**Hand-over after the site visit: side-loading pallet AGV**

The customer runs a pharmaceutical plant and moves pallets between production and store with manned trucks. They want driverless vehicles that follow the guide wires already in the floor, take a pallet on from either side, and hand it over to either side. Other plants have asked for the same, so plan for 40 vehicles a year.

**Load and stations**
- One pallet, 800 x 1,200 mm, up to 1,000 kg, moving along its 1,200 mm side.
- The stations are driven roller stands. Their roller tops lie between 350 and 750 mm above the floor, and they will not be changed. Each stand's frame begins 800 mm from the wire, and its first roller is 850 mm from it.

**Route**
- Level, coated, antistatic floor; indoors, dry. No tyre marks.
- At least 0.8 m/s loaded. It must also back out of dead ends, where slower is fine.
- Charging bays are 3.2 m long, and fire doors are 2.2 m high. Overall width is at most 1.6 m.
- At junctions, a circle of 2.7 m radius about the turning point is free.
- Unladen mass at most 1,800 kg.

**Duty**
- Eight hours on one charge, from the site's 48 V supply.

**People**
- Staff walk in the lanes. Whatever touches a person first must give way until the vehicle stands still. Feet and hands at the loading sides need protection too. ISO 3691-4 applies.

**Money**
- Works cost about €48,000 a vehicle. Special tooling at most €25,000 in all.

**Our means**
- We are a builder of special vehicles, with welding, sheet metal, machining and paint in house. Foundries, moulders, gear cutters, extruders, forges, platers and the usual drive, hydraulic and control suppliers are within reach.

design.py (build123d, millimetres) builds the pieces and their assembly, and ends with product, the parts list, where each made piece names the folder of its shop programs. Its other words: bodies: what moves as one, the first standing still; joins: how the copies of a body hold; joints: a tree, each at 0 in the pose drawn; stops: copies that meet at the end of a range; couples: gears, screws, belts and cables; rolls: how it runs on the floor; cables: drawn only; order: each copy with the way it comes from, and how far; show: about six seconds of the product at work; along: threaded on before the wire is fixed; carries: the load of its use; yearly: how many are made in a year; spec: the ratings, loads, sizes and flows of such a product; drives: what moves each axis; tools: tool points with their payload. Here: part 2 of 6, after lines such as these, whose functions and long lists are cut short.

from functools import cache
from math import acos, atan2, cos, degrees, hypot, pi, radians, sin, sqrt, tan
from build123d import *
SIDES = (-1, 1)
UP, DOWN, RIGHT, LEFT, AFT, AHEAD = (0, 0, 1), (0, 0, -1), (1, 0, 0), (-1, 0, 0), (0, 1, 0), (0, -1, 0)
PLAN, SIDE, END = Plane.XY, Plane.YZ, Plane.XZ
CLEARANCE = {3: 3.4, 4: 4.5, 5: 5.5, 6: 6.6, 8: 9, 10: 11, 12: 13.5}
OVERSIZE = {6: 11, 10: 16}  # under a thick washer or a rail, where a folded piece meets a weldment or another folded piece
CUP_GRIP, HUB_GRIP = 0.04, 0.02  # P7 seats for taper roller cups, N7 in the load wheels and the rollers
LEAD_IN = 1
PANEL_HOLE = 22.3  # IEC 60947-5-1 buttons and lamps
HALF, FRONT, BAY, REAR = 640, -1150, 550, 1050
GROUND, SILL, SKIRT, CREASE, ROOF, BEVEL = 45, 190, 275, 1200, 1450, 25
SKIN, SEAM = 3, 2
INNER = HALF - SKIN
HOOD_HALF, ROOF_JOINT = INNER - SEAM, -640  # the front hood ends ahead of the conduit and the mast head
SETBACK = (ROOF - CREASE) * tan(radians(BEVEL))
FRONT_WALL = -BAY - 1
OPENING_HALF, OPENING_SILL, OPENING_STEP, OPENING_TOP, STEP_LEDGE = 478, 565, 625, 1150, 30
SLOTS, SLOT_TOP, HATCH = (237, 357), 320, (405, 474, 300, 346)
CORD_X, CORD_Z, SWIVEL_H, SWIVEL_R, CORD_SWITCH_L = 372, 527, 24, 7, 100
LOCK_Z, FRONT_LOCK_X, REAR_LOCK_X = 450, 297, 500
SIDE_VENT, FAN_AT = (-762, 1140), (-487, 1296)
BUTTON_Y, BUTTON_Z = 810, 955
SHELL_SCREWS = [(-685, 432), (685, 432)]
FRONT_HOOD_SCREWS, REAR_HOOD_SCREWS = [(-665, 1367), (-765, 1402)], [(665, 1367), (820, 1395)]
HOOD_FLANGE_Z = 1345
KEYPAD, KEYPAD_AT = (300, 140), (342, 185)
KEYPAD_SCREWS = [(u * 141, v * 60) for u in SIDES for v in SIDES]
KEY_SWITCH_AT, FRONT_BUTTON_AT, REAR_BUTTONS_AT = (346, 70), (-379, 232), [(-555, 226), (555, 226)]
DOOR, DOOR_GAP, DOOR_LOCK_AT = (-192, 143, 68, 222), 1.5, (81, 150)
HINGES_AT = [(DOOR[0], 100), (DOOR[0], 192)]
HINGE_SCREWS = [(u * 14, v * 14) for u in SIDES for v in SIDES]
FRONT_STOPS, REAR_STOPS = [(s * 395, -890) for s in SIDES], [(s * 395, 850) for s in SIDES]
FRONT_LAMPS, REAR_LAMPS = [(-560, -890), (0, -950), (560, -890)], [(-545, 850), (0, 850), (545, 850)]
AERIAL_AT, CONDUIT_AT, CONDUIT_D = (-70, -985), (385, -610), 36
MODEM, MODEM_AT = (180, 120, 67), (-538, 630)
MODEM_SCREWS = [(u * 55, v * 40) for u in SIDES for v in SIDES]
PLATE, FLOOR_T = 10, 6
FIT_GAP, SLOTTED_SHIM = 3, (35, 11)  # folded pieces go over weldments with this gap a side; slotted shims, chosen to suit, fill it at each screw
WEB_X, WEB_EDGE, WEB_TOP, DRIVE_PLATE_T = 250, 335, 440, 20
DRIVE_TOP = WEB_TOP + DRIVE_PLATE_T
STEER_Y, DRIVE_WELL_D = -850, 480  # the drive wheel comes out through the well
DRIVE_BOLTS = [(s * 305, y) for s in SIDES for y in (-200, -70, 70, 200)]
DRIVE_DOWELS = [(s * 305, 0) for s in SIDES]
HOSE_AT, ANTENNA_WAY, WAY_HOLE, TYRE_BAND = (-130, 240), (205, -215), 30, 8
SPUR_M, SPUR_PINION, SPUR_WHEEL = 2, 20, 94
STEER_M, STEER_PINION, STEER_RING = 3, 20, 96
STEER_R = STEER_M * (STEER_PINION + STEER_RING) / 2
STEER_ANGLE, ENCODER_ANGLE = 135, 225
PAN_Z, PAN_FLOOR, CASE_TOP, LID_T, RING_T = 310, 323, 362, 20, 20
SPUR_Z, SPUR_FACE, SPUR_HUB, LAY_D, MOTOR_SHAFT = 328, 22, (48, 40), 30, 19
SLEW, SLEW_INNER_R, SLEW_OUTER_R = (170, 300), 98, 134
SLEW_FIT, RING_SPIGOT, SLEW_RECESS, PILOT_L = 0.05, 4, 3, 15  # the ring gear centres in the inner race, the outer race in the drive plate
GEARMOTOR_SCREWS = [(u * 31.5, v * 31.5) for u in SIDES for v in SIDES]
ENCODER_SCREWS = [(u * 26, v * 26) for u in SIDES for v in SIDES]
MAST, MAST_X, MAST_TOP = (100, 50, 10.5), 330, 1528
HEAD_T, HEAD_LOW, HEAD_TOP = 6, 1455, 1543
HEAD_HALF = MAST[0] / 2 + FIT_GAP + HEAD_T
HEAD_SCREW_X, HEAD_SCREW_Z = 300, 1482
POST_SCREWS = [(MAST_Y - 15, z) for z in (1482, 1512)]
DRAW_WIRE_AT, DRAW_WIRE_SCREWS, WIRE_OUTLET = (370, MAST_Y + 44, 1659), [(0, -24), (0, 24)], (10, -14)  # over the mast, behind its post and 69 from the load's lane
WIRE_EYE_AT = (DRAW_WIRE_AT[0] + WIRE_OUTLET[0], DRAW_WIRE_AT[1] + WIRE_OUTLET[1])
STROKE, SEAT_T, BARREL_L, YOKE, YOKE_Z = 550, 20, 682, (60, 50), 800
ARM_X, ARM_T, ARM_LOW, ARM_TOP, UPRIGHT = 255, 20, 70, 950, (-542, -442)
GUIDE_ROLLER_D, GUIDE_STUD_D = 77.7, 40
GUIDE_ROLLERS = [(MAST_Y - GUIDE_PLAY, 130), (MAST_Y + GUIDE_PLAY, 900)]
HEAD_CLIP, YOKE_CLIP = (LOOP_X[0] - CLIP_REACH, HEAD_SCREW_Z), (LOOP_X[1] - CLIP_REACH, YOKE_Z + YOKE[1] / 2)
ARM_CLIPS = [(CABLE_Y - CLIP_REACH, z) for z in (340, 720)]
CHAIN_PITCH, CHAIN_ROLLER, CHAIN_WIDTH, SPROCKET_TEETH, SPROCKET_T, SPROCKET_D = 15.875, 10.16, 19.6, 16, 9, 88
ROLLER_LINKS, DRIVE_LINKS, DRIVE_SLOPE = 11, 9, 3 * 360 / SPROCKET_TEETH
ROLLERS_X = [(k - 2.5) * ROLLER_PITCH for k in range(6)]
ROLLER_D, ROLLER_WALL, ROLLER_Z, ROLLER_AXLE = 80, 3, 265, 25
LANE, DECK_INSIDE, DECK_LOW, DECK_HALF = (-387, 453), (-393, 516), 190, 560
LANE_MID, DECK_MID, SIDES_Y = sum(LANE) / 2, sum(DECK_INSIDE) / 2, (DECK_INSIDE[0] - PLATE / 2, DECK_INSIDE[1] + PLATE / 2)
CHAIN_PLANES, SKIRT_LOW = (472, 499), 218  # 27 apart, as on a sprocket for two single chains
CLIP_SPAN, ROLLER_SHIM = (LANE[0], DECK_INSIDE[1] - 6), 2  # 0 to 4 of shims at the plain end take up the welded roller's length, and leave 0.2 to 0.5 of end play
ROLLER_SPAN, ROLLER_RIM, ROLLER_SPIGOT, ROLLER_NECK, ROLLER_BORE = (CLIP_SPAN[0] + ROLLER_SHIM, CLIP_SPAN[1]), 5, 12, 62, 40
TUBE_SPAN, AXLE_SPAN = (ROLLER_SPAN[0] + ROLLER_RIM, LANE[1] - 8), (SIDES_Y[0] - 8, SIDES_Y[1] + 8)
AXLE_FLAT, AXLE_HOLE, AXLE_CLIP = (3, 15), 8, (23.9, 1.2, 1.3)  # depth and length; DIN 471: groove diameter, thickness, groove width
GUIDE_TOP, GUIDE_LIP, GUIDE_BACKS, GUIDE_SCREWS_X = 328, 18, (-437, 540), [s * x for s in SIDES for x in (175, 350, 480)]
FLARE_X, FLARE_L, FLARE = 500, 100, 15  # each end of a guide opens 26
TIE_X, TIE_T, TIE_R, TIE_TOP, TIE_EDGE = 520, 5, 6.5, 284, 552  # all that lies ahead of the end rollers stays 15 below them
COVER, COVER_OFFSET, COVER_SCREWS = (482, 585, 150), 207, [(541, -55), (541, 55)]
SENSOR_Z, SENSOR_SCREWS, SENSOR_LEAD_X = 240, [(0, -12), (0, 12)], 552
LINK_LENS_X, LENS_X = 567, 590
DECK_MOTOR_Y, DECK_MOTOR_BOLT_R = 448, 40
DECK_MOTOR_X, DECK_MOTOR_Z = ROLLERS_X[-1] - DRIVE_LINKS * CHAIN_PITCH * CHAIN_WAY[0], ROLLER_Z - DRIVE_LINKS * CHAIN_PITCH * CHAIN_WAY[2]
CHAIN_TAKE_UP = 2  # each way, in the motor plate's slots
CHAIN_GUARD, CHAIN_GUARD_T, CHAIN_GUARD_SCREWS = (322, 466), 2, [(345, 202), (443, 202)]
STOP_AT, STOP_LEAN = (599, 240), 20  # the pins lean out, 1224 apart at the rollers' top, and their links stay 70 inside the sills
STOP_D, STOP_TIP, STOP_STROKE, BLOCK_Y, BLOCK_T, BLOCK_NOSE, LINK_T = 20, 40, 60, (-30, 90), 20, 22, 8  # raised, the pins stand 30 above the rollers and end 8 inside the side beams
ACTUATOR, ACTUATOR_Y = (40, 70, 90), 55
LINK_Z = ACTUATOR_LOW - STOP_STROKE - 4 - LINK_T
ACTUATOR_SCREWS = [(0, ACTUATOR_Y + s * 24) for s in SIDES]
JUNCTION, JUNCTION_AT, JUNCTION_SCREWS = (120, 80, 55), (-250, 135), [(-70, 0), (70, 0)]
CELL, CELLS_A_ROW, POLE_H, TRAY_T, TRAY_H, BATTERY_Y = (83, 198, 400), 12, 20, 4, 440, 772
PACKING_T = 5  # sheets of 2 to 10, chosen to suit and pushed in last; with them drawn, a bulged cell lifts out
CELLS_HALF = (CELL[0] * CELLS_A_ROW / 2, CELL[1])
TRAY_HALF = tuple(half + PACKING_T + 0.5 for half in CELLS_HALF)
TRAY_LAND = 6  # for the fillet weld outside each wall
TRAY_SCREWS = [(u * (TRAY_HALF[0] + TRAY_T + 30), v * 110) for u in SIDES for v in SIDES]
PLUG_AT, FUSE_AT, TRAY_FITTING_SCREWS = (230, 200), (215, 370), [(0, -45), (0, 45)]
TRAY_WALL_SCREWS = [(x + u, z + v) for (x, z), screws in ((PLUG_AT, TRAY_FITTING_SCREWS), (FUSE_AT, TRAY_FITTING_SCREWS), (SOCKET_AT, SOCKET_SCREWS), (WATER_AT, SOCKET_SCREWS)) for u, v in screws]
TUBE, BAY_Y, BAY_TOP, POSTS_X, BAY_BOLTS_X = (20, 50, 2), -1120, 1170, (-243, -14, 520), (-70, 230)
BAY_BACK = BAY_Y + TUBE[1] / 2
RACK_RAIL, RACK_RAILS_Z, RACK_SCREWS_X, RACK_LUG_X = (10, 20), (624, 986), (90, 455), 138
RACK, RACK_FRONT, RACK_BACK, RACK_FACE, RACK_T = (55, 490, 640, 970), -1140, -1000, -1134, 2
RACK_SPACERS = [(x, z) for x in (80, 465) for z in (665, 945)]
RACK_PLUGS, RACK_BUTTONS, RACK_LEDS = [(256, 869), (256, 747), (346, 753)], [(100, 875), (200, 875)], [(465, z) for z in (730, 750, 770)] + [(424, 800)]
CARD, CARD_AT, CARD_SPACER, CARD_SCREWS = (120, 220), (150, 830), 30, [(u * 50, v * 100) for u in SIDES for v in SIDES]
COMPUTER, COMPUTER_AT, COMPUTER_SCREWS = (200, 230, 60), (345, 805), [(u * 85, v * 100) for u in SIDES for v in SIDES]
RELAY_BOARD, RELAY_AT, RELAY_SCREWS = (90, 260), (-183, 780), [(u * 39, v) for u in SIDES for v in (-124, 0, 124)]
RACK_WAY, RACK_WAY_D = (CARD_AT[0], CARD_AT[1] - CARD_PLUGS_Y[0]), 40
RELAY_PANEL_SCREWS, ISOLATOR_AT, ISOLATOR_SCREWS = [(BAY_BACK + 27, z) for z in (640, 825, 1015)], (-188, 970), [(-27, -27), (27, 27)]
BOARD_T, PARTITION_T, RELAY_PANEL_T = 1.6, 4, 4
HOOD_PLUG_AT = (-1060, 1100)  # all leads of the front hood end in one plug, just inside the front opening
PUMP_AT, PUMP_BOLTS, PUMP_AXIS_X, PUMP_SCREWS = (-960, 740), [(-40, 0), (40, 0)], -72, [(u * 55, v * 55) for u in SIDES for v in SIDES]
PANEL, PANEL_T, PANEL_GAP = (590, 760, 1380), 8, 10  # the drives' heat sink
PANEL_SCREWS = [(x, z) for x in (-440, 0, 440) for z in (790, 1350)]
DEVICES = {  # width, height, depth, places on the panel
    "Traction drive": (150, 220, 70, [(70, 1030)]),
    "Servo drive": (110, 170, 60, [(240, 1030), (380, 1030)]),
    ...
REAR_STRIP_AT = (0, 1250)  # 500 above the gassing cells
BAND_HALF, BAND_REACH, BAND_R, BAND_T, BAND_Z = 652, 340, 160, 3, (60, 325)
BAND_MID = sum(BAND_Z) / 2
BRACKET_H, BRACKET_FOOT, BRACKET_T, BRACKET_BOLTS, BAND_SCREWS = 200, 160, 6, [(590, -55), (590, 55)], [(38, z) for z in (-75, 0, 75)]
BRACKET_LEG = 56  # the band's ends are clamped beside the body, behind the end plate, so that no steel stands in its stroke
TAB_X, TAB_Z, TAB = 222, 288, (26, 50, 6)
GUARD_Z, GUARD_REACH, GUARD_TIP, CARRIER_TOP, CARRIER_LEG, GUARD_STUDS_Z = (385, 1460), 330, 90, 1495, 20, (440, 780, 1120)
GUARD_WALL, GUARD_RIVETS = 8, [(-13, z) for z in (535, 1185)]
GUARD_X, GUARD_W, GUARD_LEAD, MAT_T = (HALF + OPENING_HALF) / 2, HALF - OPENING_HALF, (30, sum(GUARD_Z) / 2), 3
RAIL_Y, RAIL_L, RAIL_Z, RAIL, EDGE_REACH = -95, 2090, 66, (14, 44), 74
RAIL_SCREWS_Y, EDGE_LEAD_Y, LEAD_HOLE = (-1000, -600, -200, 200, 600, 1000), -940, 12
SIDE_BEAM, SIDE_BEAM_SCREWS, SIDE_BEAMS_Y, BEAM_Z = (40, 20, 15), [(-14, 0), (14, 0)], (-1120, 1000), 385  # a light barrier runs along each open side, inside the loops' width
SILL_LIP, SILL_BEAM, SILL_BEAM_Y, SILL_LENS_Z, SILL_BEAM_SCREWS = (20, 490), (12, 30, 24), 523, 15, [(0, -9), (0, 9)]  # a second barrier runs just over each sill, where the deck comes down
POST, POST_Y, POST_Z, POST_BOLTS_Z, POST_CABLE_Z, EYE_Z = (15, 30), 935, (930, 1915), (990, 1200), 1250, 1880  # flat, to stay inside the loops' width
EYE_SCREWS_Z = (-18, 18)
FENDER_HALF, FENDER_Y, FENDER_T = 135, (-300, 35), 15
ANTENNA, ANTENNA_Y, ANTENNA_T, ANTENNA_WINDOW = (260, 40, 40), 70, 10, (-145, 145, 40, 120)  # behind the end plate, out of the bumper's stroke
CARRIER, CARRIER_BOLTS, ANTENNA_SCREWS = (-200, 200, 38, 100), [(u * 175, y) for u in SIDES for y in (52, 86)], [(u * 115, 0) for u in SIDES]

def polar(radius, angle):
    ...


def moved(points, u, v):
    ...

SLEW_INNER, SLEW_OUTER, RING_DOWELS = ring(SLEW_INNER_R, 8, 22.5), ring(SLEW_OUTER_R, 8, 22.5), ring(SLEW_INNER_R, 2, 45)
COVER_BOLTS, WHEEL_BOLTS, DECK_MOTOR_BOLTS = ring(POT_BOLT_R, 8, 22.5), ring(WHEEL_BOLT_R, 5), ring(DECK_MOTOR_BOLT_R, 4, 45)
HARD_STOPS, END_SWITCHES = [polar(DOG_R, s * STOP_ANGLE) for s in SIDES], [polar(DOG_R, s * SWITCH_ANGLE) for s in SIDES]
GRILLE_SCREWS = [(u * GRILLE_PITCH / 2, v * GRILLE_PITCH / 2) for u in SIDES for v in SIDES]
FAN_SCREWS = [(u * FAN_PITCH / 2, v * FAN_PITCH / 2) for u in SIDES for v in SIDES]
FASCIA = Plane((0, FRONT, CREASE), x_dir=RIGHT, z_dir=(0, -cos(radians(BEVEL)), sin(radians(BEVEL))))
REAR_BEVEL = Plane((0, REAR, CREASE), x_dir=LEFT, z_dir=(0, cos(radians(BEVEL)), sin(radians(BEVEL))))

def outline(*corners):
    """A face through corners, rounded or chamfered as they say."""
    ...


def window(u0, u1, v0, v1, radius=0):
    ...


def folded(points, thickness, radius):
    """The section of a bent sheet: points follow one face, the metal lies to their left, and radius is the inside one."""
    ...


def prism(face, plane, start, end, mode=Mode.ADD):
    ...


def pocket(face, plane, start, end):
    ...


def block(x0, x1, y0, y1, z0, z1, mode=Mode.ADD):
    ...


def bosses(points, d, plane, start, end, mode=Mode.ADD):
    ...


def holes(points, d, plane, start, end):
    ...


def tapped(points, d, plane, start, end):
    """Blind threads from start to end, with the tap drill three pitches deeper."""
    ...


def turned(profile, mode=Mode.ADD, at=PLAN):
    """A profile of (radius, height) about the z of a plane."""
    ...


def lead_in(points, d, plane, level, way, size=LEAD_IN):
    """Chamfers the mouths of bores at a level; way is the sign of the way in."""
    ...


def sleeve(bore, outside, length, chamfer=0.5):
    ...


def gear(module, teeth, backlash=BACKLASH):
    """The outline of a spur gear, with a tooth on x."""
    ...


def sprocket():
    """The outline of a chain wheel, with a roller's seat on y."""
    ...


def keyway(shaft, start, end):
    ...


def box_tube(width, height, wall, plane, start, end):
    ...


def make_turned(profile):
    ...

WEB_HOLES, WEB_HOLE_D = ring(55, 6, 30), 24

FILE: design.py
def make_spur_wheel():
    (across, hub), bore = SPUR_HUB, LAY_D / 2
    with BuildPart() as wheel:
        prism(gear(SPUR_M, SPUR_WHEEL), PLAN, 0, SPUR_FACE)
        turned([(0, -hub), (across / 2, -hub, -1), (across / 2, 0), (0, 0)])
        turned([(0, -hub), (bore + 0.5, -hub), (bore, 0.5 - hub), (bore, SPUR_FACE - 0.5), (bore + 0.5, SPUR_FACE), (0, SPUR_FACE)], Mode.SUBTRACT)
        keyway(LAY_D, -hub, SPUR_FACE)
        holes(WEB_HOLES, WEB_HOLE_D, PLAN, 0, SPUR_FACE)
    return wheel.part


RING_BORE, RING_SPIGOT_D = 160, SLEW[0] - SLEW_FIT


def make_ring_gear():
    with BuildPart() as wheel:
        prism(gear(STEER_M, STEER_RING), PLAN, 0, RING_T)
        turned([(0, RING_T), (RING_SPIGOT_D / 2, RING_T), (RING_SPIGOT_D / 2, RING_T + RING_SPIGOT, -LEAD_IN), (0, RING_T + RING_SPIGOT)])
        holes([(0, 0)], RING_BORE, PLAN, 0, RING_T + RING_SPIGOT)
        holes(SLEW_INNER, CLEARANCE[12], PLAN, 0, RING_T)
        holes(RING_DOWELS, 8, PLAN, 0, RING_T)
    return wheel.part


def around(angle, points):
    """A pattern on the circle of the steering pinions, turned with its place."""
    return [tuple(Vector(STEER_R + u, v).rotate(Axis.Z, angle))[:2] for u, v in points]


DRIVE_BORES = [((0, 0), 224), (polar(STEER_R, STEER_ANGLE), 50), (polar(STEER_R, ENCODER_ANGLE), 36)]


def make_drive_plate():
    front, back, top = FRONT + SKIN - STEER_Y, -BAY - 12 - STEER_Y, DRIVE_PLATE_T
    with BuildPart() as plate:
        prism(outline((-WEB_EDGE, front, 10), (WEB_EDGE, front, 10), (WEB_EDGE, back, 10), (240, back), (240, back - 50, 15), (-240, back - 50, 15), (-240, back), (-WEB_EDGE, back, 10)), PLAN, 0, top)
        holes([ANTENNA_WAY], WAY_HOLE, PLAN, 0, top)
        for centre, d in DRIVE_BORES:
            holes([centre], d, PLAN, 0, top)
        for centre, d in DRIVE_BORES[1:]:
            lead_in([centre], d, PLAN, top, -1)
        holes([(0, 0)], SLEW[1], PLAN, 0, SLEW_RECESS)
        lead_in([(0, 0)], SLEW[1], PLAN, 0, 1, LEAD_IN / 2)
        holes(DRIVE_BOLTS, CLEARANCE[10], PLAN, 0, top)
        holes(SLEW_OUTER, CLEARANCE[12], PLAN, 0, top)
        holes(DRIVE_DOWELS + HARD_STOPS + [(x, BAY_Y - STEER_Y) for x in BAY_BOLTS_X], 8, PLAN, 0, top)
        holes(END_SWITCHES, 12, PLAN, 0, top)  # M12 x 1 sensors
        holes(around(STEER_ANGLE, GEARMOTOR_SCREWS), 6, PLAN, 0, top)
        holes(around(ENCODER_ANGLE, ENCODER_SCREWS), 5, PLAN, 0, top)
        tapped([(s * FRONT_LOCK_X, LOCK_Z - WEB_TOP) for s in SIDES], 10, END, front, front + 23)
    return plate.part


# ---------------------------------------------------------------- lift and deck

def make_mast_head():
    near, far = -HEAD_HALF, HEAD_HALF
    with BuildPart() as head:
        prism(folded([(far, HEAD_LOW), (far, HEAD_TOP), (near, HEAD_TOP), (near, HEAD_LOW)], HEAD_T, 8), SIDE, -MAST_X, MAST_X)
        holes([(s * HEAD_SCREW_X, HEAD_SCREW_Z) for s in SIDES], OVERSIZE[10], END, near, far)
        holes([HEAD_CLIP], 5, END, far - HEAD_T, far)
    return head.part


def make_encoder_post():
    x, y, z = DRAW_WIRE_AT
    with BuildPart() as post:
        prism(folded([(x + 30, y + 4), (MAST_X, y + 4), (MAST_X, -BAY + 10)], 4, 4), PLAN, HEAD_LOW + 10, z + 41)
        block(MAST_X, MAST_X + 12, -BAY, y + 4, z - 55, z + 41, Mode.SUBTRACT)
        holes(POST_SCREWS, CLEARANCE[8], SIDE, MAST_X, MAST_X + 4)
        holes(moved(DRAW_WIRE_SCREWS, x, z), CLEARANCE[5], END, y, y + 4)
    return post.part


def make_carriage_arm():
    tip = DECK_INSIDE[1] + PLATE + 10
    with BuildPart() as arm:
        prism(outline((UPRIGHT[0], ARM_LOW, 20), (-100, ARM_LOW), (tip, ARM_LOW + 55, 10), (tip, DECK_LOW), (UPRIGHT[1], DECK_LOW, 30), (UPRIGHT[1], YOKE_Z + YOKE[1]),
                      (UPRIGHT[1] - 25, ARM_TOP, 10), (UPRIGHT[0], ARM_TOP, 10)), SIDE, 0, ARM_T)
        holes(GUIDE_ROLLERS, GUIDE_STUD_D + 0.2, SIDE, 0, ARM_T)
        holes(moved(JUNCTION_SCREWS, *JUNCTION_AT) + ARM_CLIPS, 5, SIDE, 0, ARM_T)
        holes([JUNCTION_AT], WAY_HOLE, SIDE, 0, ARM_T)
    return arm.part


def make_yoke():
    with BuildPart() as yoke:
        block(-ARM_X, ARM_X, -YOKE[0] / 2, YOKE[0] / 2, -YOKE[1] / 2, YOKE[1] / 2)
        holes([(0, 0)], CLEARANCE[12], PLAN, -YOKE[1] / 2, YOKE[1] / 2)
        tapped([(YOKE_CLIP[0], 0)], 5, END, YOKE[0] / 2, YOKE[0] / 2 - 12)
    return yoke.part


def make_deck_side():
    top, seat, slot = ROLLER_Z + 35, ROLLER_Z - ROLLER_AXLE / 2, ROLLER_AXLE / 2 + 0.1
    with BuildPart() as side:
        prism(window(-DECK_HALF, DECK_HALF, DECK_LOW, TIE_TOP), END, 0, PLATE)
        prism(window(-FLARE_X, FLARE_X, TIE_TOP, top), END, 0, PLATE)
        for x in GUIDE_SCREWS_X:
            prism(outline((x - 20, top), (x + 20, top), (x + 20, GUIDE_TOP - SKIN, 3), (x - 20, GUIDE_TOP - SKIN, 3)), END, 0, PLATE)
        for x in ROLLERS_X:
            pocket(Pos(x, 0) * outline((-slot, seat, slot), (slot, seat, slot), (slot, top - 3), (slot + 3, top), (-slot - 3, top), (-slot, top - 3)), END, 0, PLATE)
        tapped([(x, PLATE / 2) for x in ROLLERS_X], 6, PLAN, seat + 1, seat - 14)
        holes(CHAIN_GUARD_SCREWS, 6, END, 0, PLATE)
        tapped([(x, PLATE / 2) for x in GUIDE_SCREWS_X], 5, PLAN, GUIDE_TOP - SKIN, GUIDE_TOP - SKIN - 12)
    return side.part


def make_end_tie():
    half = DECK_INSIDE[1] - DECK_MID
    with BuildPart() as tie:
        prism(folded([(TIE_EDGE, TIE_TOP), (TIE_X, TIE_TOP), (TIE_X, DECK_LOW)], TIE_T, TIE_R), END, -half, half)
        for s in SIDES:
            holes(moved(COVER_SCREWS, 0, s * COVER_OFFSET), 5, PLAN, TIE_TOP - TIE_T, TIE_TOP)
            holes(moved(SENSOR_SCREWS, s * COVER_OFFSET, SENSOR_Z), CLEARANCE[4], SIDE, TIE_X, TIE_X + TIE_T)
    return tie.part


def make_stop_gusset():
    """Leads the pallet's push on a load stop from the end tie into the carriage arm."""
    under, neck, top = DECK_LOW - 16, ROLLER_Z - ROLLER_D / 2 - 5, TIE_TOP - TIE_T - TIE_R - 0.5
    with BuildPart() as gusset:
        prism(outline((ARM_X, DECK_LOW), (ARM_X + ARM_T, DECK_LOW), (ARM_X + ARM_T, under), (TIE_X, under, -16), (TIE_X, top), (TIE_X - 36, top, 5), (TIE_X - 36, neck, 15), (ARM_X, neck, 10)),
              END, -PLATE / 2, PLATE / 2)
    return gusset.part


def make_chain_guard():
    (x0, x1), t, near, back, rim = CHAIN_GUARD, CHAIN_GUARD_T, DECK_MOTOR_Y + PLATE + 2, DECK_INSIDE[1] + PLATE + CHAIN_GUARD_T, DECK_LOW - 2
    with BuildPart() as guard:
        prism(folded([(x1, near), (x1, back), (x0, back), (x0, near)], t, t), PLAN, ARM_LOW + 3 * t, rim)
        prism(folded([(near, ARM_LOW), (back, ARM_LOW), (back, DECK_LOW + 22)], t, t), SIDE, x0 + 3 * t, x1 - 3 * t)
        holes(CHAIN_GUARD_SCREWS, CLEARANCE[6], END, back - t, back)
    return guard.part


def make_motor_plate():
    along_chain = Rot(0, 0, DRIVE_SLOPE)
    with BuildPart() as plate:
        prism(outline((ARM_X + ARM_T, ARM_LOW, 10), (CHAIN_GUARD[1] + 5, ARM_LOW, 10), (TIE_X, DECK_LOW - 10), (TIE_X, DECK_LOW + 25), (ARM_X + ARM_T, DECK_LOW + 25, 10)), END, 0, PLATE)
        for points, r in (([(0, 0)], 25.4), (DECK_MOTOR_BOLTS, CLEARANCE[8] / 2)):
            for at in moved(points, DECK_MOTOR_X, DECK_MOTOR_Z):
                pocket(Pos(at) * along_chain * window(-r - CHAIN_TAKE_UP, r + CHAIN_TAKE_UP, -r, r, r), END, 0, PLATE)
    return plate.part


BUSH_D, BUSH_L = 25, 44
STOP_BUSH = [(STOP_D / 2, 4 - BUSH_L, -0.5), (BUSH_D / 2 + 0.025, 4 - BUSH_L, -0.8), (BUSH_D / 2 + 0.025, 0), (16, 0), (16, 4, -0.5), (STOP_D / 2, 4, -0.5)]
STOP_PIN = [(0, 0), (STOP_D / 2 - 0.04, 0, -1), (STOP_D / 2 - 0.04, STOP_TIP - LINK_Z - LINK_T, -3), (0, STOP_TIP - LINK_Z - LINK_T)]


def block_root(z):
    """Where the leaning block meets the end tie."""
    return (TIE_X + TIE_T - STOP_AT[0]) / cos(radians(STOP_LEAN)) - z * tan(radians(STOP_LEAN))


def make_stop_block():
    with BuildPart() as piece:
        prism(outline((block_root(0), 0), (block_root(-BLOCK_T), -BLOCK_T), (BLOCK_NOSE, -BLOCK_T), (BLOCK_NOSE, 0)), END, *BLOCK_Y)
        holes([(0, 0)], BUSH_D, PLAN, -BLOCK_T, 0)
        lead_in([(0, 0)], BUSH_D, PLAN, 0, -1)
        holes(ACTUATOR_SCREWS, CLEARANCE[5], PLAN, -BLOCK_T, 0)
    return piece.part


def make_stop_bush():
    return make_turned(STOP_BUSH)


def make_stop_pin():
    with BuildPart() as pin:
        turned(STOP_PIN)
        tapped([(0, 0)], 6, PLAN, 0, 14)
    return pin.part


LINK_SCREWS = [(0, ACTUATOR_Y), (0, 0)]


def make_stop_link():
    with BuildPart() as link:
        prism(window(-11, 11, -11, ACTUATOR_Y + 11, 11), PLAN, 0, LINK_T)
        holes(LINK_SCREWS, CLEARANCE[6], PLAN, 0, LINK_T)
    return link.part


def make_sensor_cover():
    with BuildPart() as cover:
        prism(window(COVER[0], COVER[1], -COVER[2] / 2, COVER[2] / 2, 4), PLAN, 0, SKIN)
        holes(COVER_SCREWS, CLEARANCE[5], PLAN, 0, SKIN)
        holes([(LENS_X, 0)], 24, PLAN, 0, SKIN)
    return cover.part


def make_guide(k):
    """The front (0) or the rear (1) angle that leads the pallet, flared at both ends. The rear one covers the chains, with a skirt before them."""
    way, edge, back, bend, main = SIDES[k], LANE[k], GUIDE_BACKS[k], 2 * SKIN, FLARE_X - SKIN
    lip = folded([(way * (bend + 2), GUIDE_TOP), (0, GUIDE_TOP), (0, GUIDE_TOP - GUIDE_LIP)][::way], SKIN, SKIN)
    flares = [Plane((s * (FLARE_X + SKIN), edge, 0), x_dir=AFT, z_dir=RIGHT).rotated((0, 0, s * way * FLARE)) for s in SIDES]
    root, tip = (tuple(flares[1].from_local_coords((way * bend, 0, along)))[:2] for along in (0, FLARE_L))
    half = [(main, edge + way * bend), root, tip, (tip[0], back, 5)]
    with BuildPart() as guide:
        prism(outline(*half, *[(-x, *rest) for x, *rest in half[::-1]]), PLAN, GUIDE_TOP - SKIN, GUIDE_TOP)
        prism(Pos(edge, 0) * lip, SIDE, -main, main)
        for s, flare in zip(SIDES, flares):
            prism(lip, flare, 0, s * FLARE_L)
        if k:
            prism(outline((-main, GUIDE_TOP - 10), (-main, SKIRT_LOW, 5), (main, SKIRT_LOW, 5), (main, GUIDE_TOP - 10)), END, edge, edge + SKIN)
            for x in ROLLERS_X:
                pocket(Pos(x, ROLLER_Z) * window(-35, 35, -100, 35, 35), END, edge, edge + SKIN)
        else:
            prism(Pos(WIRE_EYE_AT) * window(-16, 16, -16, 50, 8), PLAN, GUIDE_TOP - SKIN, GUIDE_TOP)
            holes([WIRE_EYE_AT], CLINCH_HOLE, PLAN, GUIDE_TOP - SKIN, GUIDE_TOP)
        holes([(x, SIDES_Y[k]) for x in GUIDE_SCREWS_X], CLEARANCE[5], PLAN, GUIDE_TOP - SKIN, GUIDE_TOP)
    return guide.part


def make_front_guide():
    return make_guide(0)


def make_rear_guide():
    return make_guide(1)


# A roller turns on two ball bearings about a fixed axle, so that no weld lies in a bending shaft
ROLLER_BEARING = (ROLLER_AXLE, 47, 12)
ROLLER_SEAT_R, SPIGOT_R = (ROLLER_BEARING[1] - HUB_GRIP) / 2, ROLLER_D / 2 - ROLLER_WALL - 0.2
ROLLER_DISC = [(ROLLER_SEAT_R, 0, -0.5), (ROLLER_D / 2, 0, -1), (ROLLER_D / 2, ROLLER_RIM), (SPIGOT_R, ROLLER_RIM), (SPIGOT_R, ROLLER_RIM + ROLLER_SPIGOT, -1),
               (ROLLER_BORE / 2, ROLLER_RIM + ROLLER_SPIGOT, -0.5), (ROLLER_BORE / 2, ROLLER_BEARING[2]), (ROLLER_SEAT_R, ROLLER_BEARING[2])]
HEAD_L, ROWS = ROLLER_SPAN[1] - TUBE_SPAN[1], [(y - TUBE_SPAN[1] - SPROCKET_T / 2, y - TUBE_SPAN[1] + SPROCKET_T / 2) for y in CHAIN_PLANES]
SPROCKET_BLANK = [(ROLLER_BORE / 2, -ROLLER_SPIGOT, -0.5), (SPIGOT_R, -ROLLER_SPIGOT, -1), (SPIGOT_R, 0), (ROLLER_D / 2, 0), (ROLLER_D / 2, ROWS[0][0]), (SPROCKET_D / 2, ROWS[0][0], -1),
                  (SPROCKET_D / 2, ROWS[1][1], -1), (ROLLER_NECK / 2, ROWS[1][1]), (ROLLER_NECK / 2, HEAD_L, -1), (ROLLER_SEAT_R, HEAD_L, -0.5),
                  (ROLLER_SEAT_R, HEAD_L - ROLLER_BEARING[2]), (ROLLER_BORE / 2, HEAD_L - ROLLER_BEARING[2])]
SPROCKET_GROOVES = [(ROWS[0][1], ROWS[1][0]), (ROLLER_RIM, ROWS[0][0])]
AXLE_L = AXLE_SPAN[1] - AXLE_SPAN[0]
AXLE_R = ROLLER_AXLE / 2 - 0.02  # ground, and a sliding fit in the bearings once it is plated
AXLE = [(0, 0), (AXLE_R, 0, -1), (AXLE_R, AXLE_L, -1), (0, AXLE_L)]
CLIP_GROOVES = [(y - AXLE_SPAN[0] + s * AXLE_CLIP[2], y - AXLE_SPAN[0])[::-s] for s, y in zip(SIDES, CLIP_SPAN)]
AXLE_FLATS = [(0, AXLE_FLAT[1]), (AXLE_L - AXLE_FLAT[1], AXLE_L)]


def make_roller_tube():
    return make_turned(sleeve(ROLLER_D - 2 * ROLLER_WALL, ROLLER_D, TUBE_SPAN[1] - TUBE_SPAN[0], 0))


def make_roller_axle():
    with BuildPart() as axle:
        turned(AXLE)
        for groove in CLIP_GROOVES:
            turned([(AXLE_CLIP[0] / 2, groove[0]), (ROLLER_AXLE, groove[0]), (ROLLER_AXLE, groove[1]), (AXLE_CLIP[0] / 2, groove[1])], Mode.SUBTRACT)
        for flat in AXLE_FLATS:
            block(-ROLLER_AXLE, ROLLER_AXLE, -ROLLER_AXLE, AXLE_FLAT[0] - ROLLER_AXLE / 2, *flat, Mode.SUBTRACT)
        holes([(0, y - AXLE_SPAN[0]) for y in SIDES_Y], AXLE_HOLE, END, -ROLLER_AXLE, ROLLER_AXLE)
    return axle.part


def make_roller_disc():
    return make_turned(ROLLER_DISC)


def make_roller_sprocket():
    """The roller's rear head, with two rows of teeth."""
    neck, tip = ROLLER_NECK / 2, SPROCKET_D / 2
    with BuildPart() as head:
        turned(SPROCKET_BLANK)
        for low, high in SPROCKET_GROOVES:
            turned([(neck, low), (tip - 1, low), (tip + 1, low - 2), (tip + 1, high + 2), (tip - 1, high), (neck, high)], Mode.SUBTRACT)
        pocket(window(-ROLLER_D, ROLLER_D, -ROLLER_D, ROLLER_D) - sprocket(), PLAN, ROWS[0][0] - 1, HEAD_L)
    return head.part


# ---------------------------------------------------------------- battery tray

def make_tray():
    x, y = TRAY_HALF[0] + TRAY_T, TRAY_HALF[1] + TRAY_T + TRAY_LAND
    with BuildPart() as tray:
        prism(folded([(-x, TRAY_H + 70), (-x, 0), (x, 0), (x, TRAY_H + 70)], TRAY_T, TRAY_T), END, -y, y)
        holes([(s * 110, TRAY_H + 30) for s in SIDES], 40, SIDE, -x, x)  # lifting eyes
    return tray.part


def make_tray_wall():
    x = TRAY_HALF[0]
    with BuildPart() as wall:
        prism(outline((-x, TRAY_T, TRAY_T), (x, TRAY_T, TRAY_T), (x, TRAY_H), (-x, TRAY_H)), END, 0, TRAY_T)
        holes(TRAY_WALL_SCREWS, 4, END, 0, TRAY_T)
    return wall.part


def make_side_packing():
    with BuildPart() as sheet:
        prism(window(-CELLS_HALF[0], CELLS_HALF[0], TRAY_T, TRAY_H, 10), END, 0, PACKING_T)
        holes([(s * 300, TRAY_H - 20) for s in SIDES], 16, END, 0, PACKING_T)  # for the hooks that draw it
    return sheet.part


def make_end_packing():
    """Hangs by its ears on the long walls, clear of the tray's fold."""
    half = [(CELLS_HALF[1], 3 * TRAY_T, 10), (CELLS_HALF[1], TRAY_H), (TRAY_HALF[1] + 10, TRAY_H, 2), (TRAY_HALF[1] + 10, TRAY_H + 10, 2)]
    with BuildPart() as sheet:
        prism(outline(*half, *[(-y, *rest) for y, *rest in half[::-1]]), SIDE, 0, PACKING_T)
    return sheet.part


TRAY_FOOT = (50, 5, 280)


def make_tray_foot():
    leg, wall, length = TRAY_FOOT
    with BuildPart() as foot:
        prism(outline((0, 0), (leg, 0), (leg, wall), (wall, wall), (wall, leg), (0, leg)), END, -length / 2, length / 2)
        holes(moved(TRAY_SCREWS[2:], -TRAY_HALF[0] - TRAY_T, 0), CLEARANCE[10], PLAN, 0, wall)
    return foot.part


# ---------------------------------------------------------------- housings

CLINCH_HOLE, STANDOFF_HOLE = 8.7, {3: 4.2, 5: 7.1}
RELIEF = 3 * SKIN


def shell_sides(k, hood_screws):
    """What the side walls of the front (0) and the rear (1) housing have in common."""
    both = lambda points, d: holes(points, d, SIDE, -HALF, HALF)
    both([SHELL_SCREWS[k]], OVERSIZE[10])
    both(hood_screws + [(RAIL_Y + y, RAIL_Z) for y in RAIL_SCREWS_Y if SIDES[k] * (RAIL_Y + y) > BAY], OVERSIZE[6])
    both(moved(SIDE_BEAM_SCREWS, SIDE_BEAMS_Y[k], BEAM_Z), 3)
    both([(SIDES[k] * BUTTON_Y, BUTTON_Z)], PANEL_HOLE)
    both([(SIDE_BEAMS_Y[k], BEAM_Z)], LEAD_HOLE)


def make_front_shell():
    edge = FRONT + RELIEF
    with BuildPart() as shell:
        prism(folded([(OPENING_HALF, FRONT), (HALF, FRONT), (HALF, FRONT_WALL), (-HALF, FRONT_WALL), (-HALF, FRONT), (-OPENING_HALF, FRONT)], SKIN, SKIN), PLAN, GROUND, ROOF)
        pocket(outline((FRONT, CREASE - 4), (edge, CREASE - 4), (edge, CREASE + RELIEF / tan(radians(BEVEL))), (FRONT + SETBACK, ROOF), (FRONT, ROOF)), SIDE, -HALF, HALF)
        pocket(window(FRONT, edge, GROUND, SKIRT + SEAM), SIDE, -HALF, HALF)
        pocket(window(FRONT_WALL - RELIEF, FRONT_WALL, GROUND, DRIVE_TOP + SEAM), SIDE, -HALF, HALF)
        shell_sides(0, FRONT_HOOD_SCREWS)
        holes([(RAIL_Y + EDGE_LEAD_Y, RAIL_Z)], LEAD_HOLE + 2 * FIT_GAP, SIDE, -HALF, HALF)
        pocket(Pos(SIDE_VENT) * window(-58, 58, -58, 58, 10), SIDE, -HALF, HALF)
        holes(moved(GRILLE_SCREWS, *SIDE_VENT), 3, SIDE, -HALF, HALF)
        holes([(s * GUARD_X, z) for s in SIDES for z in GUARD_STUDS_Z], CLEARANCE[6], END, FRONT, FRONT + SKIN)
        holes([(s * (GUARD_X + GUARD_LEAD[0]), GUARD_LEAD[1]) for s in SIDES], LEAD_HOLE, END, FRONT, FRONT + SKIN)
        holes(PANEL_SCREWS, STANDOFF_HOLE[5], END, FRONT_WALL - SKIN, FRONT_WALL)
    return shell.part


def make_rear_shell():
    with BuildPart() as shell:
        prism(folded([(-HALF, REAR), (-HALF, BAY), (HALF, BAY), (HALF, REAR)], SKIN, SKIN), PLAN, GROUND, ROOF)
        pocket(outline((REAR, CREASE), (REAR, ROOF), (REAR - SETBACK, ROOF)), SIDE, -HALF, HALF)
        pocket(window(BAY, BAY + RELIEF, GROUND, SKIRT + SEAM), SIDE, -HALF, HALF)
        shell_sides(1, REAR_HOOD_SCREWS)
        holes([(POST_Y, z) for z in POST_BOLTS_Z], CLEARANCE[6], SIDE, -HALF, HALF)
        holes([(POST_Y, POST_CABLE_Z)], LEAD_HOLE, SIDE, -HALF, HALF)
        holes([FAN_AT], 116, END, BAY, BAY + SKIN)
        holes(REAR_STRIP_SCREWS, STANDOFF_HOLE[5], END, BAY, BAY + SKIN)
        holes(moved(GRILLE_SCREWS + FAN_SCREWS, *FAN_AT), 3, END, BAY, BAY + SKIN)
    return shell.part


def hood_flanges(start, end, screws):
    """A flange down each side of a roof, between two reliefs."""
    for s in SIDES:
        block(s * (HOOD_HALF - RELIEF), s * HALF, start - SKIN, end + SKIN, ROOF - SKIN, ROOF, Mode.SUBTRACT)
        prism(folded([(s * HOOD_HALF, HOOD_FLANGE_Z), (s * HOOD_HALF, ROOF), (s * (HOOD_HALF - 20), ROOF)][::s], SKIN, SKIN), END, start, end)
    holes(screws, CLINCH_HOLE, SIDE, -HALF, HALF)

def make_front_hood():
    """With its four screws out and its connector pulled, it lifts straight off and lays the drive panel open."""
    lip = OPENING_HALF - SEAM
    with BuildPart() as hood:
        prism(folded([(ROOF_JOINT - SEAM, ROOF), (FRONT + SETBACK, ROOF), (FRONT, CREASE), (FRONT, OPENING_TOP)], SKIN, SKIN), SIDE, -HOOD_HALF, HOOD_HALF)
        for s in SIDES:
            pocket(window(s * lip, s * HALF, -80, 4), FASCIA, -40, 10)
        hood_flanges(-920, ROOF_JOINT - SEAM - SKIN, FRONT_HOOD_SCREWS)
        pocket(Pos(KEYPAD_AT) * window(-130, 130, -50, 50, 4), FASCIA, -SKIN, 0)
        pocket(window(*DOOR, 3), FASCIA, -SKIN, 0)
        holes(moved(KEYPAD_SCREWS, *KEYPAD_AT), CLEARANCE[3], FASCIA, -SKIN, 0)
        holes([p for at in HINGES_AT for p in moved(HINGE_SCREWS[:2], *at)], 3, FASCIA, -SKIN, 0)
        holes([KEY_SWITCH_AT, FRONT_BUTTON_AT], PANEL_HOLE, FASCIA, -SKIN, 0)
        holes(FRONT_STOPS + FRONT_LAMPS + [AERIAL_AT], PANEL_HOLE, PLAN, ROOF - SKIN, ROOF)
    return hood.part


def make_roof_strip():
    """The fixed part of the front roof: it ties the shell's walls and carries the conduit."""
    back = FRONT_WALL - SKIN
    with BuildPart() as strip:
        prism(outline((-INNER, ROOF_JOINT), (INNER, ROOF_JOINT), (INNER, back, SKIN), (-INNER, back, SKIN)), PLAN, ROOF - SKIN, ROOF)
        holes([CONDUIT_AT], CONDUIT_D + 4, PLAN, ROOF - SKIN, ROOF)
    return strip.part


def make_hood_shim():
    """Drops into the seam between a hood's flange and the shell, and hangs on the screws; cut from 1, 2 or 3 mm to suit."""
    with BuildPart() as shim:
        prism(window(645, 840, HOOD_FLANGE_Z + 5, ROOF - 2, 3), SIDE, -SEAM / 2, SEAM / 2)
        for at in sorted({(abs(y), z) for y, z in FRONT_HOOD_SCREWS + REAR_HOOD_SCREWS}):
            pocket(Pos(at) * window(-3.5, 3.5, -80, 3.5, 3.5), SIDE, -SEAM, SEAM)
    return shim.part


def end_panel(y0, y1, hatch_side, lock_x):
    """The slots, the hatch and the holes that both ends have behind and above their bumpers."""
    for s in SIDES:
        pocket(window(s * SLOTS[0], s * SLOTS[1], SKIRT, SLOT_TOP), END, y0, y1)
    pocket(window(hatch_side * HATCH[0], hatch_side * (HATCH[1] - 4), *HATCH[2:], 2), END, y0, y1)
    holes([(s * lock_x, LOCK_Z) for s in SIDES], CLEARANCE[10], END, y0, y1)
    holes([(s * CORD_X, CORD_Z) for s in SIDES], PANEL_HOLE, END, y0, y1)


def make_rear_hood():
    with BuildPart() as hood:
        prism(folded([(REAR, SKIRT + SEAM), (REAR, CREASE), (REAR - SETBACK, ROOF), (BAY + SKIN + SEAM, ROOF)], SKIN, SKIN), SIDE, -HOOD_HALF, HOOD_HALF)
        hood_flanges(600, 840, REAR_HOOD_SCREWS)
        end_panel(REAR - SKIN, REAR, 1, REAR_LOCK_X)
        holes(REAR_BUTTONS_AT, PANEL_HOLE, REAR_BEVEL, -SKIN, 0)
        holes(REAR_STOPS + REAR_LAMPS, PANEL_HOLE, PLAN, ROOF - SKIN, ROOF)
        holes(moved(MODEM_SCREWS, *MODEM_AT), CLEARANCE[4], PLAN, ROOF - SKIN, ROOF)
        holes([MODEM_AT], 16, PLAN, ROOF - SKIN, ROOF)
    return hood.part


def make_lower_panel():
    half, step, fold = OPENING_HALF - SEAM, POSTS_X[0], OPENING_STEP - RELIEF
    with BuildPart() as panel:
        prism(outline((-half, SKIRT + SEAM, 2), (half, SKIRT + SEAM, 2), (half, OPENING_SILL, 2), (step, OPENING_SILL, 2), (step, fold, 2), (-half, fold)), END, 0, SKIN)
        prism(folded([(STEP_LEDGE, OPENING_STEP), (0, OPENING_STEP), (0, fold)], SKIN, SKIN), SIDE, -half, step - 20)
        end_panel(0, SKIN, -1, FRONT_LOCK_X)
    return panel.part


def make_door():
    with BuildPart() as door:
        prism(window(DOOR[0] + DOOR_GAP, DOOR[1] - DOOR_GAP, DOOR[2] + DOOR_GAP, DOOR[3] - DOOR_GAP, 2), PLAN, -SKIN, 0)
        holes([p for at in HINGES_AT for p in moved(HINGE_SCREWS[2:], *at)], 3, PLAN, -SKIN, 0)
        holes([DOOR_LOCK_AT], PANEL_HOLE, PLAN, -SKIN, 0)
    return door.part


def make_door_stop():
    """Behind the fascia, above the lock."""
    with BuildPart() as stop:
        prism(window(DOOR[1] - 12, DOOR[1] + 25, DOOR[3] - 48, DOOR[3] - 8, 3), PLAN, -2 * SKIN, -SKIN)
    return stop.part


def make_sill_cover():
    half, fold = BAY + RELIEF - 1, SILL - 2 * SKIN
    with BuildPart() as cover:
        prism(window(-half, half, GROUND, fold, 2), SIDE, INNER, HALF)
        prism(folded([(HALF, fold), (HALF, SILL + SKIN), (HALF - SILL_LIP[0], SILL + SKIN)], SKIN, SKIN), END, -SILL_LIP[1], SILL_LIP[1])
        holes([(s * (RAIL_Y + y), RAIL_Z) for s in SIDES for y in RAIL_SCREWS_Y if abs(RAIL_Y + y) < BAY], OVERSIZE[6], SIDE, INNER, HALF)
    return cover.part


# ---------------------------------------------------------------- equipment bay

BEAM_SPAN = (POSTS_X[0] - TUBE[0] / 2, POSTS_X[2] + TUBE[0] / 2)
RACK_RAIL_SPAN = (POSTS_X[1] + TUBE[0] / 2, POSTS_X[2] - TUBE[0] / 2)
POST_SPAN = (DRIVE_TOP + TUBE[0], BAY_TOP)


def make_bay_sill():
    with BuildPart() as sill:
        block(*BEAM_SPAN, -TUBE[1] / 2, TUBE[1] / 2, -TUBE[0] / 2, TUBE[0] / 2)
        holes([(x, 0) for x in BAY_BOLTS_X], CLEARANCE[8], PLAN, -TUBE[0] / 2, TUBE[0] / 2)
    return sill.part


def make_bay_beam():
    with BuildPart() as beam:
        box_tube(TUBE[1], TUBE[0], TUBE[2], SIDE, *BEAM_SPAN)
    return beam.part


def make_bay_post():
    with BuildPart() as post:
        box_tube(*TUBE, PLAN, *POST_SPAN)
    return post.part


def make_rack_rail():
    with BuildPart() as rail:
        block(*RACK_RAIL_SPAN, -RACK_RAIL[0] / 2, RACK_RAIL[0] / 2, -RACK_RAIL[1] / 2, RACK_RAIL[1] / 2)
        holes([(x, 0) for x in RACK_SCREWS_X], 4, END, -RACK_RAIL[0] / 2, RACK_RAIL[0] / 2)
    return rail.part


def make_partition():
    with BuildPart() as plate:
        prism(window(BAY_Y - 15, PUMP_AT[0] + 70, POST_SPAN[0] + 5, BAY_TOP - 5, 5), SIDE, 0, PARTITION_T)
        holes(moved(PUMP_BOLTS, *PUMP_AT), CLEARANCE[10], SIDE, 0, PARTITION_T)
        holes(RELAY_PANEL_SCREWS + moved(TRAY_FITTING_SCREWS, *HOOD_PLUG_AT), 4, SIDE, 0, PARTITION_T)
    return plate.part


def make_relay_panel():
    x, t = BEAM_SPAN[0], RELAY_PANEL_T
    with BuildPart() as panel:
        prism(folded([(x, 40), (x, 0), (RELAY_AT[0] + 55, 0)], t, t), PLAN, 620, 1030)
        holes(moved(RELAY_PANEL_SCREWS, -BAY_BACK, 0), CLEARANCE[4], SIDE, x, x + t)
        holes(moved(RELAY_SCREWS, *RELAY_AT), STANDOFF_HOLE[3], END, 0, t)
        holes([ISOLATOR_AT], 50, END, 0, t)
        holes(moved(ISOLATOR_SCREWS, *ISOLATOR_AT), 4, END, 0, t)
    return panel.part


def make_rack_case():
    x0, x1, low, high = RACK
    lugs = [(RACK_LUG_X, low - 38), (RACK_LUG_X, high + 38)]
    with BuildPart() as case:
        prism(folded([(RACK_FRONT, low - 30), (RACK_FRONT, low), (RACK_BACK, low), (RACK_BACK, high), (RACK_FRONT, high), (RACK_FRONT, high + 30)], RACK_T, RACK_T), SIDE, x0 - 4, x1 + 4)
        bosses(lugs, 46, END, RACK_FRONT - RACK_T, RACK_FRONT)
        holes(lugs, 24, END, RACK_FRONT - RACK_T, RACK_FRONT)
        holes([(x, z) for x in RACK_SCREWS_X for z in RACK_RAILS_Z], CLEARANCE[4], END, RACK_FRONT - RACK_T, RACK_FRONT)
        holes(RACK_SPACERS + moved(COMPUTER_SCREWS, *COMPUTER_AT), CLEARANCE[4], END, RACK_BACK - RACK_T, RACK_BACK)
        holes([RACK_WAY], RACK_WAY_D, END, RACK_BACK - RACK_T, RACK_BACK)
    return case.part


def make_rack_face():
    x0, x1, low, high = RACK
    with BuildPart() as face:
        prism(folded([(x0, RACK_BACK - 7), (x0, RACK_FACE), (x1, RACK_FACE), (x1, RACK_BACK - 7)], RACK_T, RACK_T), PLAN, low + 4, high - 4)
        for points, d in ((RACK_SPACERS, CLEARANCE[4]), (moved(CARD_SCREWS, *CARD_AT), CLEARANCE[3]), (RACK_PLUGS, PANEL_HOLE), (RACK_BUTTONS, 12.3), (RACK_LEDS, 5.1)):
            holes(points, d, END, RACK_FACE, RACK_FACE + RACK_T)
    return face.part


def make_board(size, screws):
    with BuildPart() as board:
        block(-size[0] / 2, size[0] / 2, -size[1] / 2, size[1] / 2, 0, BOARD_T)
        holes(screws, 3.2, PLAN, 0, BOARD_T)
    return board.part


def make_relay_board():
    return make_board(RELAY_BOARD, RELAY_SCREWS)


def make_input_card():
    return make_board(CARD, CARD_SCREWS)


def device_screws(name):
    """Two screws, on a diagonal of the unit's base."""
    width, height = DEVICES[name][:2]
    return [(s * (width / 2 - 10), s * (height / 2 - 8)) for s in SIDES]


PANEL_DEVICE_SCREWS = [p for name, (*_, at) in DEVICES.items() for place in at for p in moved(device_screws(name), *place)]
REAR_STRIP_SCREWS = moved([(u, -v) for u, v in device_screws("Terminal strip")], *REAR_STRIP_AT)


def make_drive_panel():
    with BuildPart() as panel:
        prism(window(-PANEL[0], PANEL[0], PANEL[1], PANEL[2], 10), END, 0, PANEL_T)
        holes(PANEL_SCREWS, CLEARANCE[5], END, 0, PANEL_T)
        holes(PANEL_DEVICE_SCREWS, 5, END, 0, PANEL_T)
    return panel.part


# ---------------------------------------------------------------- bumpers, guards, rails and posts

def band_section(grow=0):
    """The bumper's loop in plan, from the end plate forward."""
    x, y = BAND_HALF + BAND_T + grow, -BAND_REACH - grow
    return folded([(-x, -12), (-x, y), (x, y), (x, -12)], BAND_T + 2 * grow, BAND_R - grow)


def make_bumper_band():
    with BuildPart() as band:
        prism(band_section(), PLAN, *BAND_Z)
        for s in SIDES:
            prism(Pos(0, BAND_MID) * window(-24, BRACKET_LEG, -BRACKET_H / 2, BRACKET_H / 2, 4), SIDE, s * BAND_HALF, s * (BAND_HALF + BAND_T))
        holes(moved(BAND_SCREWS, 0, BAND_MID), CLEARANCE[6], SIDE, -HALF - 30, HALF + 30)
        holes([(s * TAB_X, TAB_Z) for s in SIDES], CLEARANCE[6], END, -BAND_REACH, BAND_T - BAND_REACH)
    return band.part


def make_bumper_bracket():
    with BuildPart() as bracket:
        prism(folded([(BRACKET_BOLTS[0][0] - 25, -BRACKET_T), (BAND_HALF, -BRACKET_T), (BAND_HALF, BRACKET_LEG)], BRACKET_T, BRACKET_T), PLAN, -BRACKET_H / 2, BRACKET_H / 2)
        for s in SIDES:  # the foot stays below the hood
            block(0, BAND_HALF, -BRACKET_T, 2 * BRACKET_T, s * BRACKET_FOOT / 2, s * BRACKET_H, Mode.SUBTRACT)
        holes(BRACKET_BOLTS, CLEARANCE[8], END, -BRACKET_T, 0)
        holes(BAND_SCREWS, 6, SIDE, BAND_HALF - BRACKET_T, BAND_HALF)
    return bracket.part


def make_clamp_strip():
    y = BAND_SCREWS[0][0]
    with BuildPart() as strip:
        prism(window(y - 18, y + 18, -BRACKET_H / 2, BRACKET_H / 2, 4), SIDE, BAND_HALF + BAND_T, BAND_HALF + BAND_T + SKIN)
        holes(BAND_SCREWS, CLEARANCE[6], SIDE, BAND_HALF, BAND_HALF + 10)
    return strip.part


def make_cord_tab():
    with BuildPart() as tab:
        prism(window(-TAB[0] / 2, TAB[0] / 2, -TAB[1] / 2, TAB[1] / 2, 3), PLAN, 0, TAB[2])
        holes([(0, 0)], 6, PLAN, 0, TAB[2])
    return tab.part


def make_antenna_carrier():
    with BuildPart() as carrier:
        prism(window(*CARRIER, 10), PLAN, -ANTENNA_T, 0)
        holes(CARRIER_BOLTS, CLEARANCE[6], PLAN, -ANTENNA_T, 0)
        holes(moved(ANTENNA_SCREWS, 0, ANTENNA_Y), CLEARANCE[6], PLAN, -ANTENNA_T, 0)
    return carrier.part


def make_antenna_fender():
    """A foam tongue that sweeps litter aside ahead of the antenna, and crumples with the band."""
    nose, root = FENDER_Y
    with BuildPart() as fender:
        prism(outline((-FENDER_HALF, root), (-FENDER_HALF, nose, FENDER_HALF - 15), (FENDER_HALF, nose, FENDER_HALF - 15), (FENDER_HALF, root)), PLAN, -FENDER_T, 0)
    return fender.part


def make_guard_carrier():
    half = GUARD_W / 2
    with BuildPart() as carrier:
        prism(folded([(half, -CARRIER_LEG), (half, 0), (-half, 0), (-half, -CARRIER_LEG)], SKIN, SKIN), PLAN, GUARD_Z[0], CARRIER_TOP)
        holes([(0, z) for z in GUARD_STUDS_Z], 6, END, -SKIN, 0)
        holes(GUARD_RIVETS, 4, SIDE, -half, half)
        holes([(s * GUARD_LEAD[0], GUARD_LEAD[1]) for s in SIDES], LEAD_HOLE, END, -SKIN, 0)
    return carrier.part


GUARD_NOSE = (GUARD_W / 2 - SKIN - GUARD_TIP, GUARD_W / 2 - SKIN)
GUARD_OUTSIDE = [(SKIN - GUARD_W / 2, -SKIN), (SKIN - GUARD_W / 2, -CARRIER_LEG), *[(x, MAT_T - GUARD_REACH) for x in GUARD_NOSE], (GUARD_NOSE[1], -SKIN)]
GUARD_INSIDE = [(x + u * GUARD_WALL, y + v * GUARD_WALL) for (x, y), (u, v) in zip(GUARD_OUTSIDE, ((1, 0), (1, 0), (0.8, 1), (-1, 1), (-1, 0)))]
GUARD_SECTION = GUARD_OUTSIDE + GUARD_INSIDE[::-1]


def make_guard():
    """Hollow, and open at both ends."""
    half = (GUARD_Z[1] - GUARD_Z[0]) / 2
    with BuildPart() as guard:
        prism(outline(*GUARD_SECTION), PLAN, -half, half)
        holes([(GUARD_LEAD[0], 0)], LEAD_HOLE, END, -GUARD_REACH, 0)
        holes([(y, s * (z - sum(GUARD_Z) / 2)) for y, z in GUARD_RIVETS for s in SIDES], 4, SIDE, -GUARD_W, GUARD_W)
    return guard.part


RAIL_HALF_SECTION = [(0, RAIL[1] / 2), (RAIL[0], RAIL[1] / 2), (RAIL[0], RAIL[1] / 2 - 3.8), (RAIL[0] - 2, RAIL[1] / 2 - 3.8), (RAIL[0] - 2, RAIL[1] / 2 - 3), (3, RAIL[1] / 2 - 3)]
RAIL_SECTION = RAIL_HALF_SECTION + [(u, -v) for u, v in RAIL_HALF_SECTION[::-1]]


def make_side_rail():
    with BuildPart() as rail:
        prism(outline(*RAIL_SECTION), END, -RAIL_L / 2, RAIL_L / 2)
        holes([(y, 0) for y in RAIL_SCREWS_Y], CLEARANCE[6], SIDE, 0, 3)
        holes([(s * EDGE_LEAD_Y, 0) for s in SIDES], LEAD_HOLE, SIDE, 0, 3)
    return rail.part


POST_WALL = 3


def make_sensor_post():
    with BuildPart() as post:
        box_tube(*POST, POST_WALL, PLAN, *POST_Z)
        holes([(0, z) for z in POST_BOLTS_Z], CLEARANCE[6], SIDE, -POST[0], 0)
        holes([(0, POST_CABLE_Z)], LEAD_HOLE, SIDE, -POST[0], 0)
        holes([(0, z) for z in POST_BOLTS_Z], LEAD_HOLE, SIDE, 0, POST[0])
        holes([(0, EYE_Z + z) for z in EYE_SCREWS_Z], 3, SIDE, -POST[0], 0)
    return post.part


# ---------------------------------------------------------------- standard parts

CAP, BUTTON, HEX, GRUB = "ISO4762", "ISO7380", "ISO4017", "ISO4026"
HEADS = {CAP: {3: (5.5, 3), 4: (7, 4), 5: (8.5, 5), 6: (10, 6), 8: (13, 8), 10: (16, 10), 12: (18, 12)},
         BUTTON: {3: (5.7, 1.65), 4: (7.6, 2.2), 5: (9.5, 2.75), 6: (10.5, 3.3), 8: (14, 4.4), 10: (17.5, 5.5)},
         HEX: {6: (10, 4), 8: (13, 5.3), 10: (16, 6.4), 12: (18, 7.5)}}
SOCKETS = {3: 2.5, 4: 3, 5: 4, 6: 5, 8: 6, 10: 8, 12: 10}
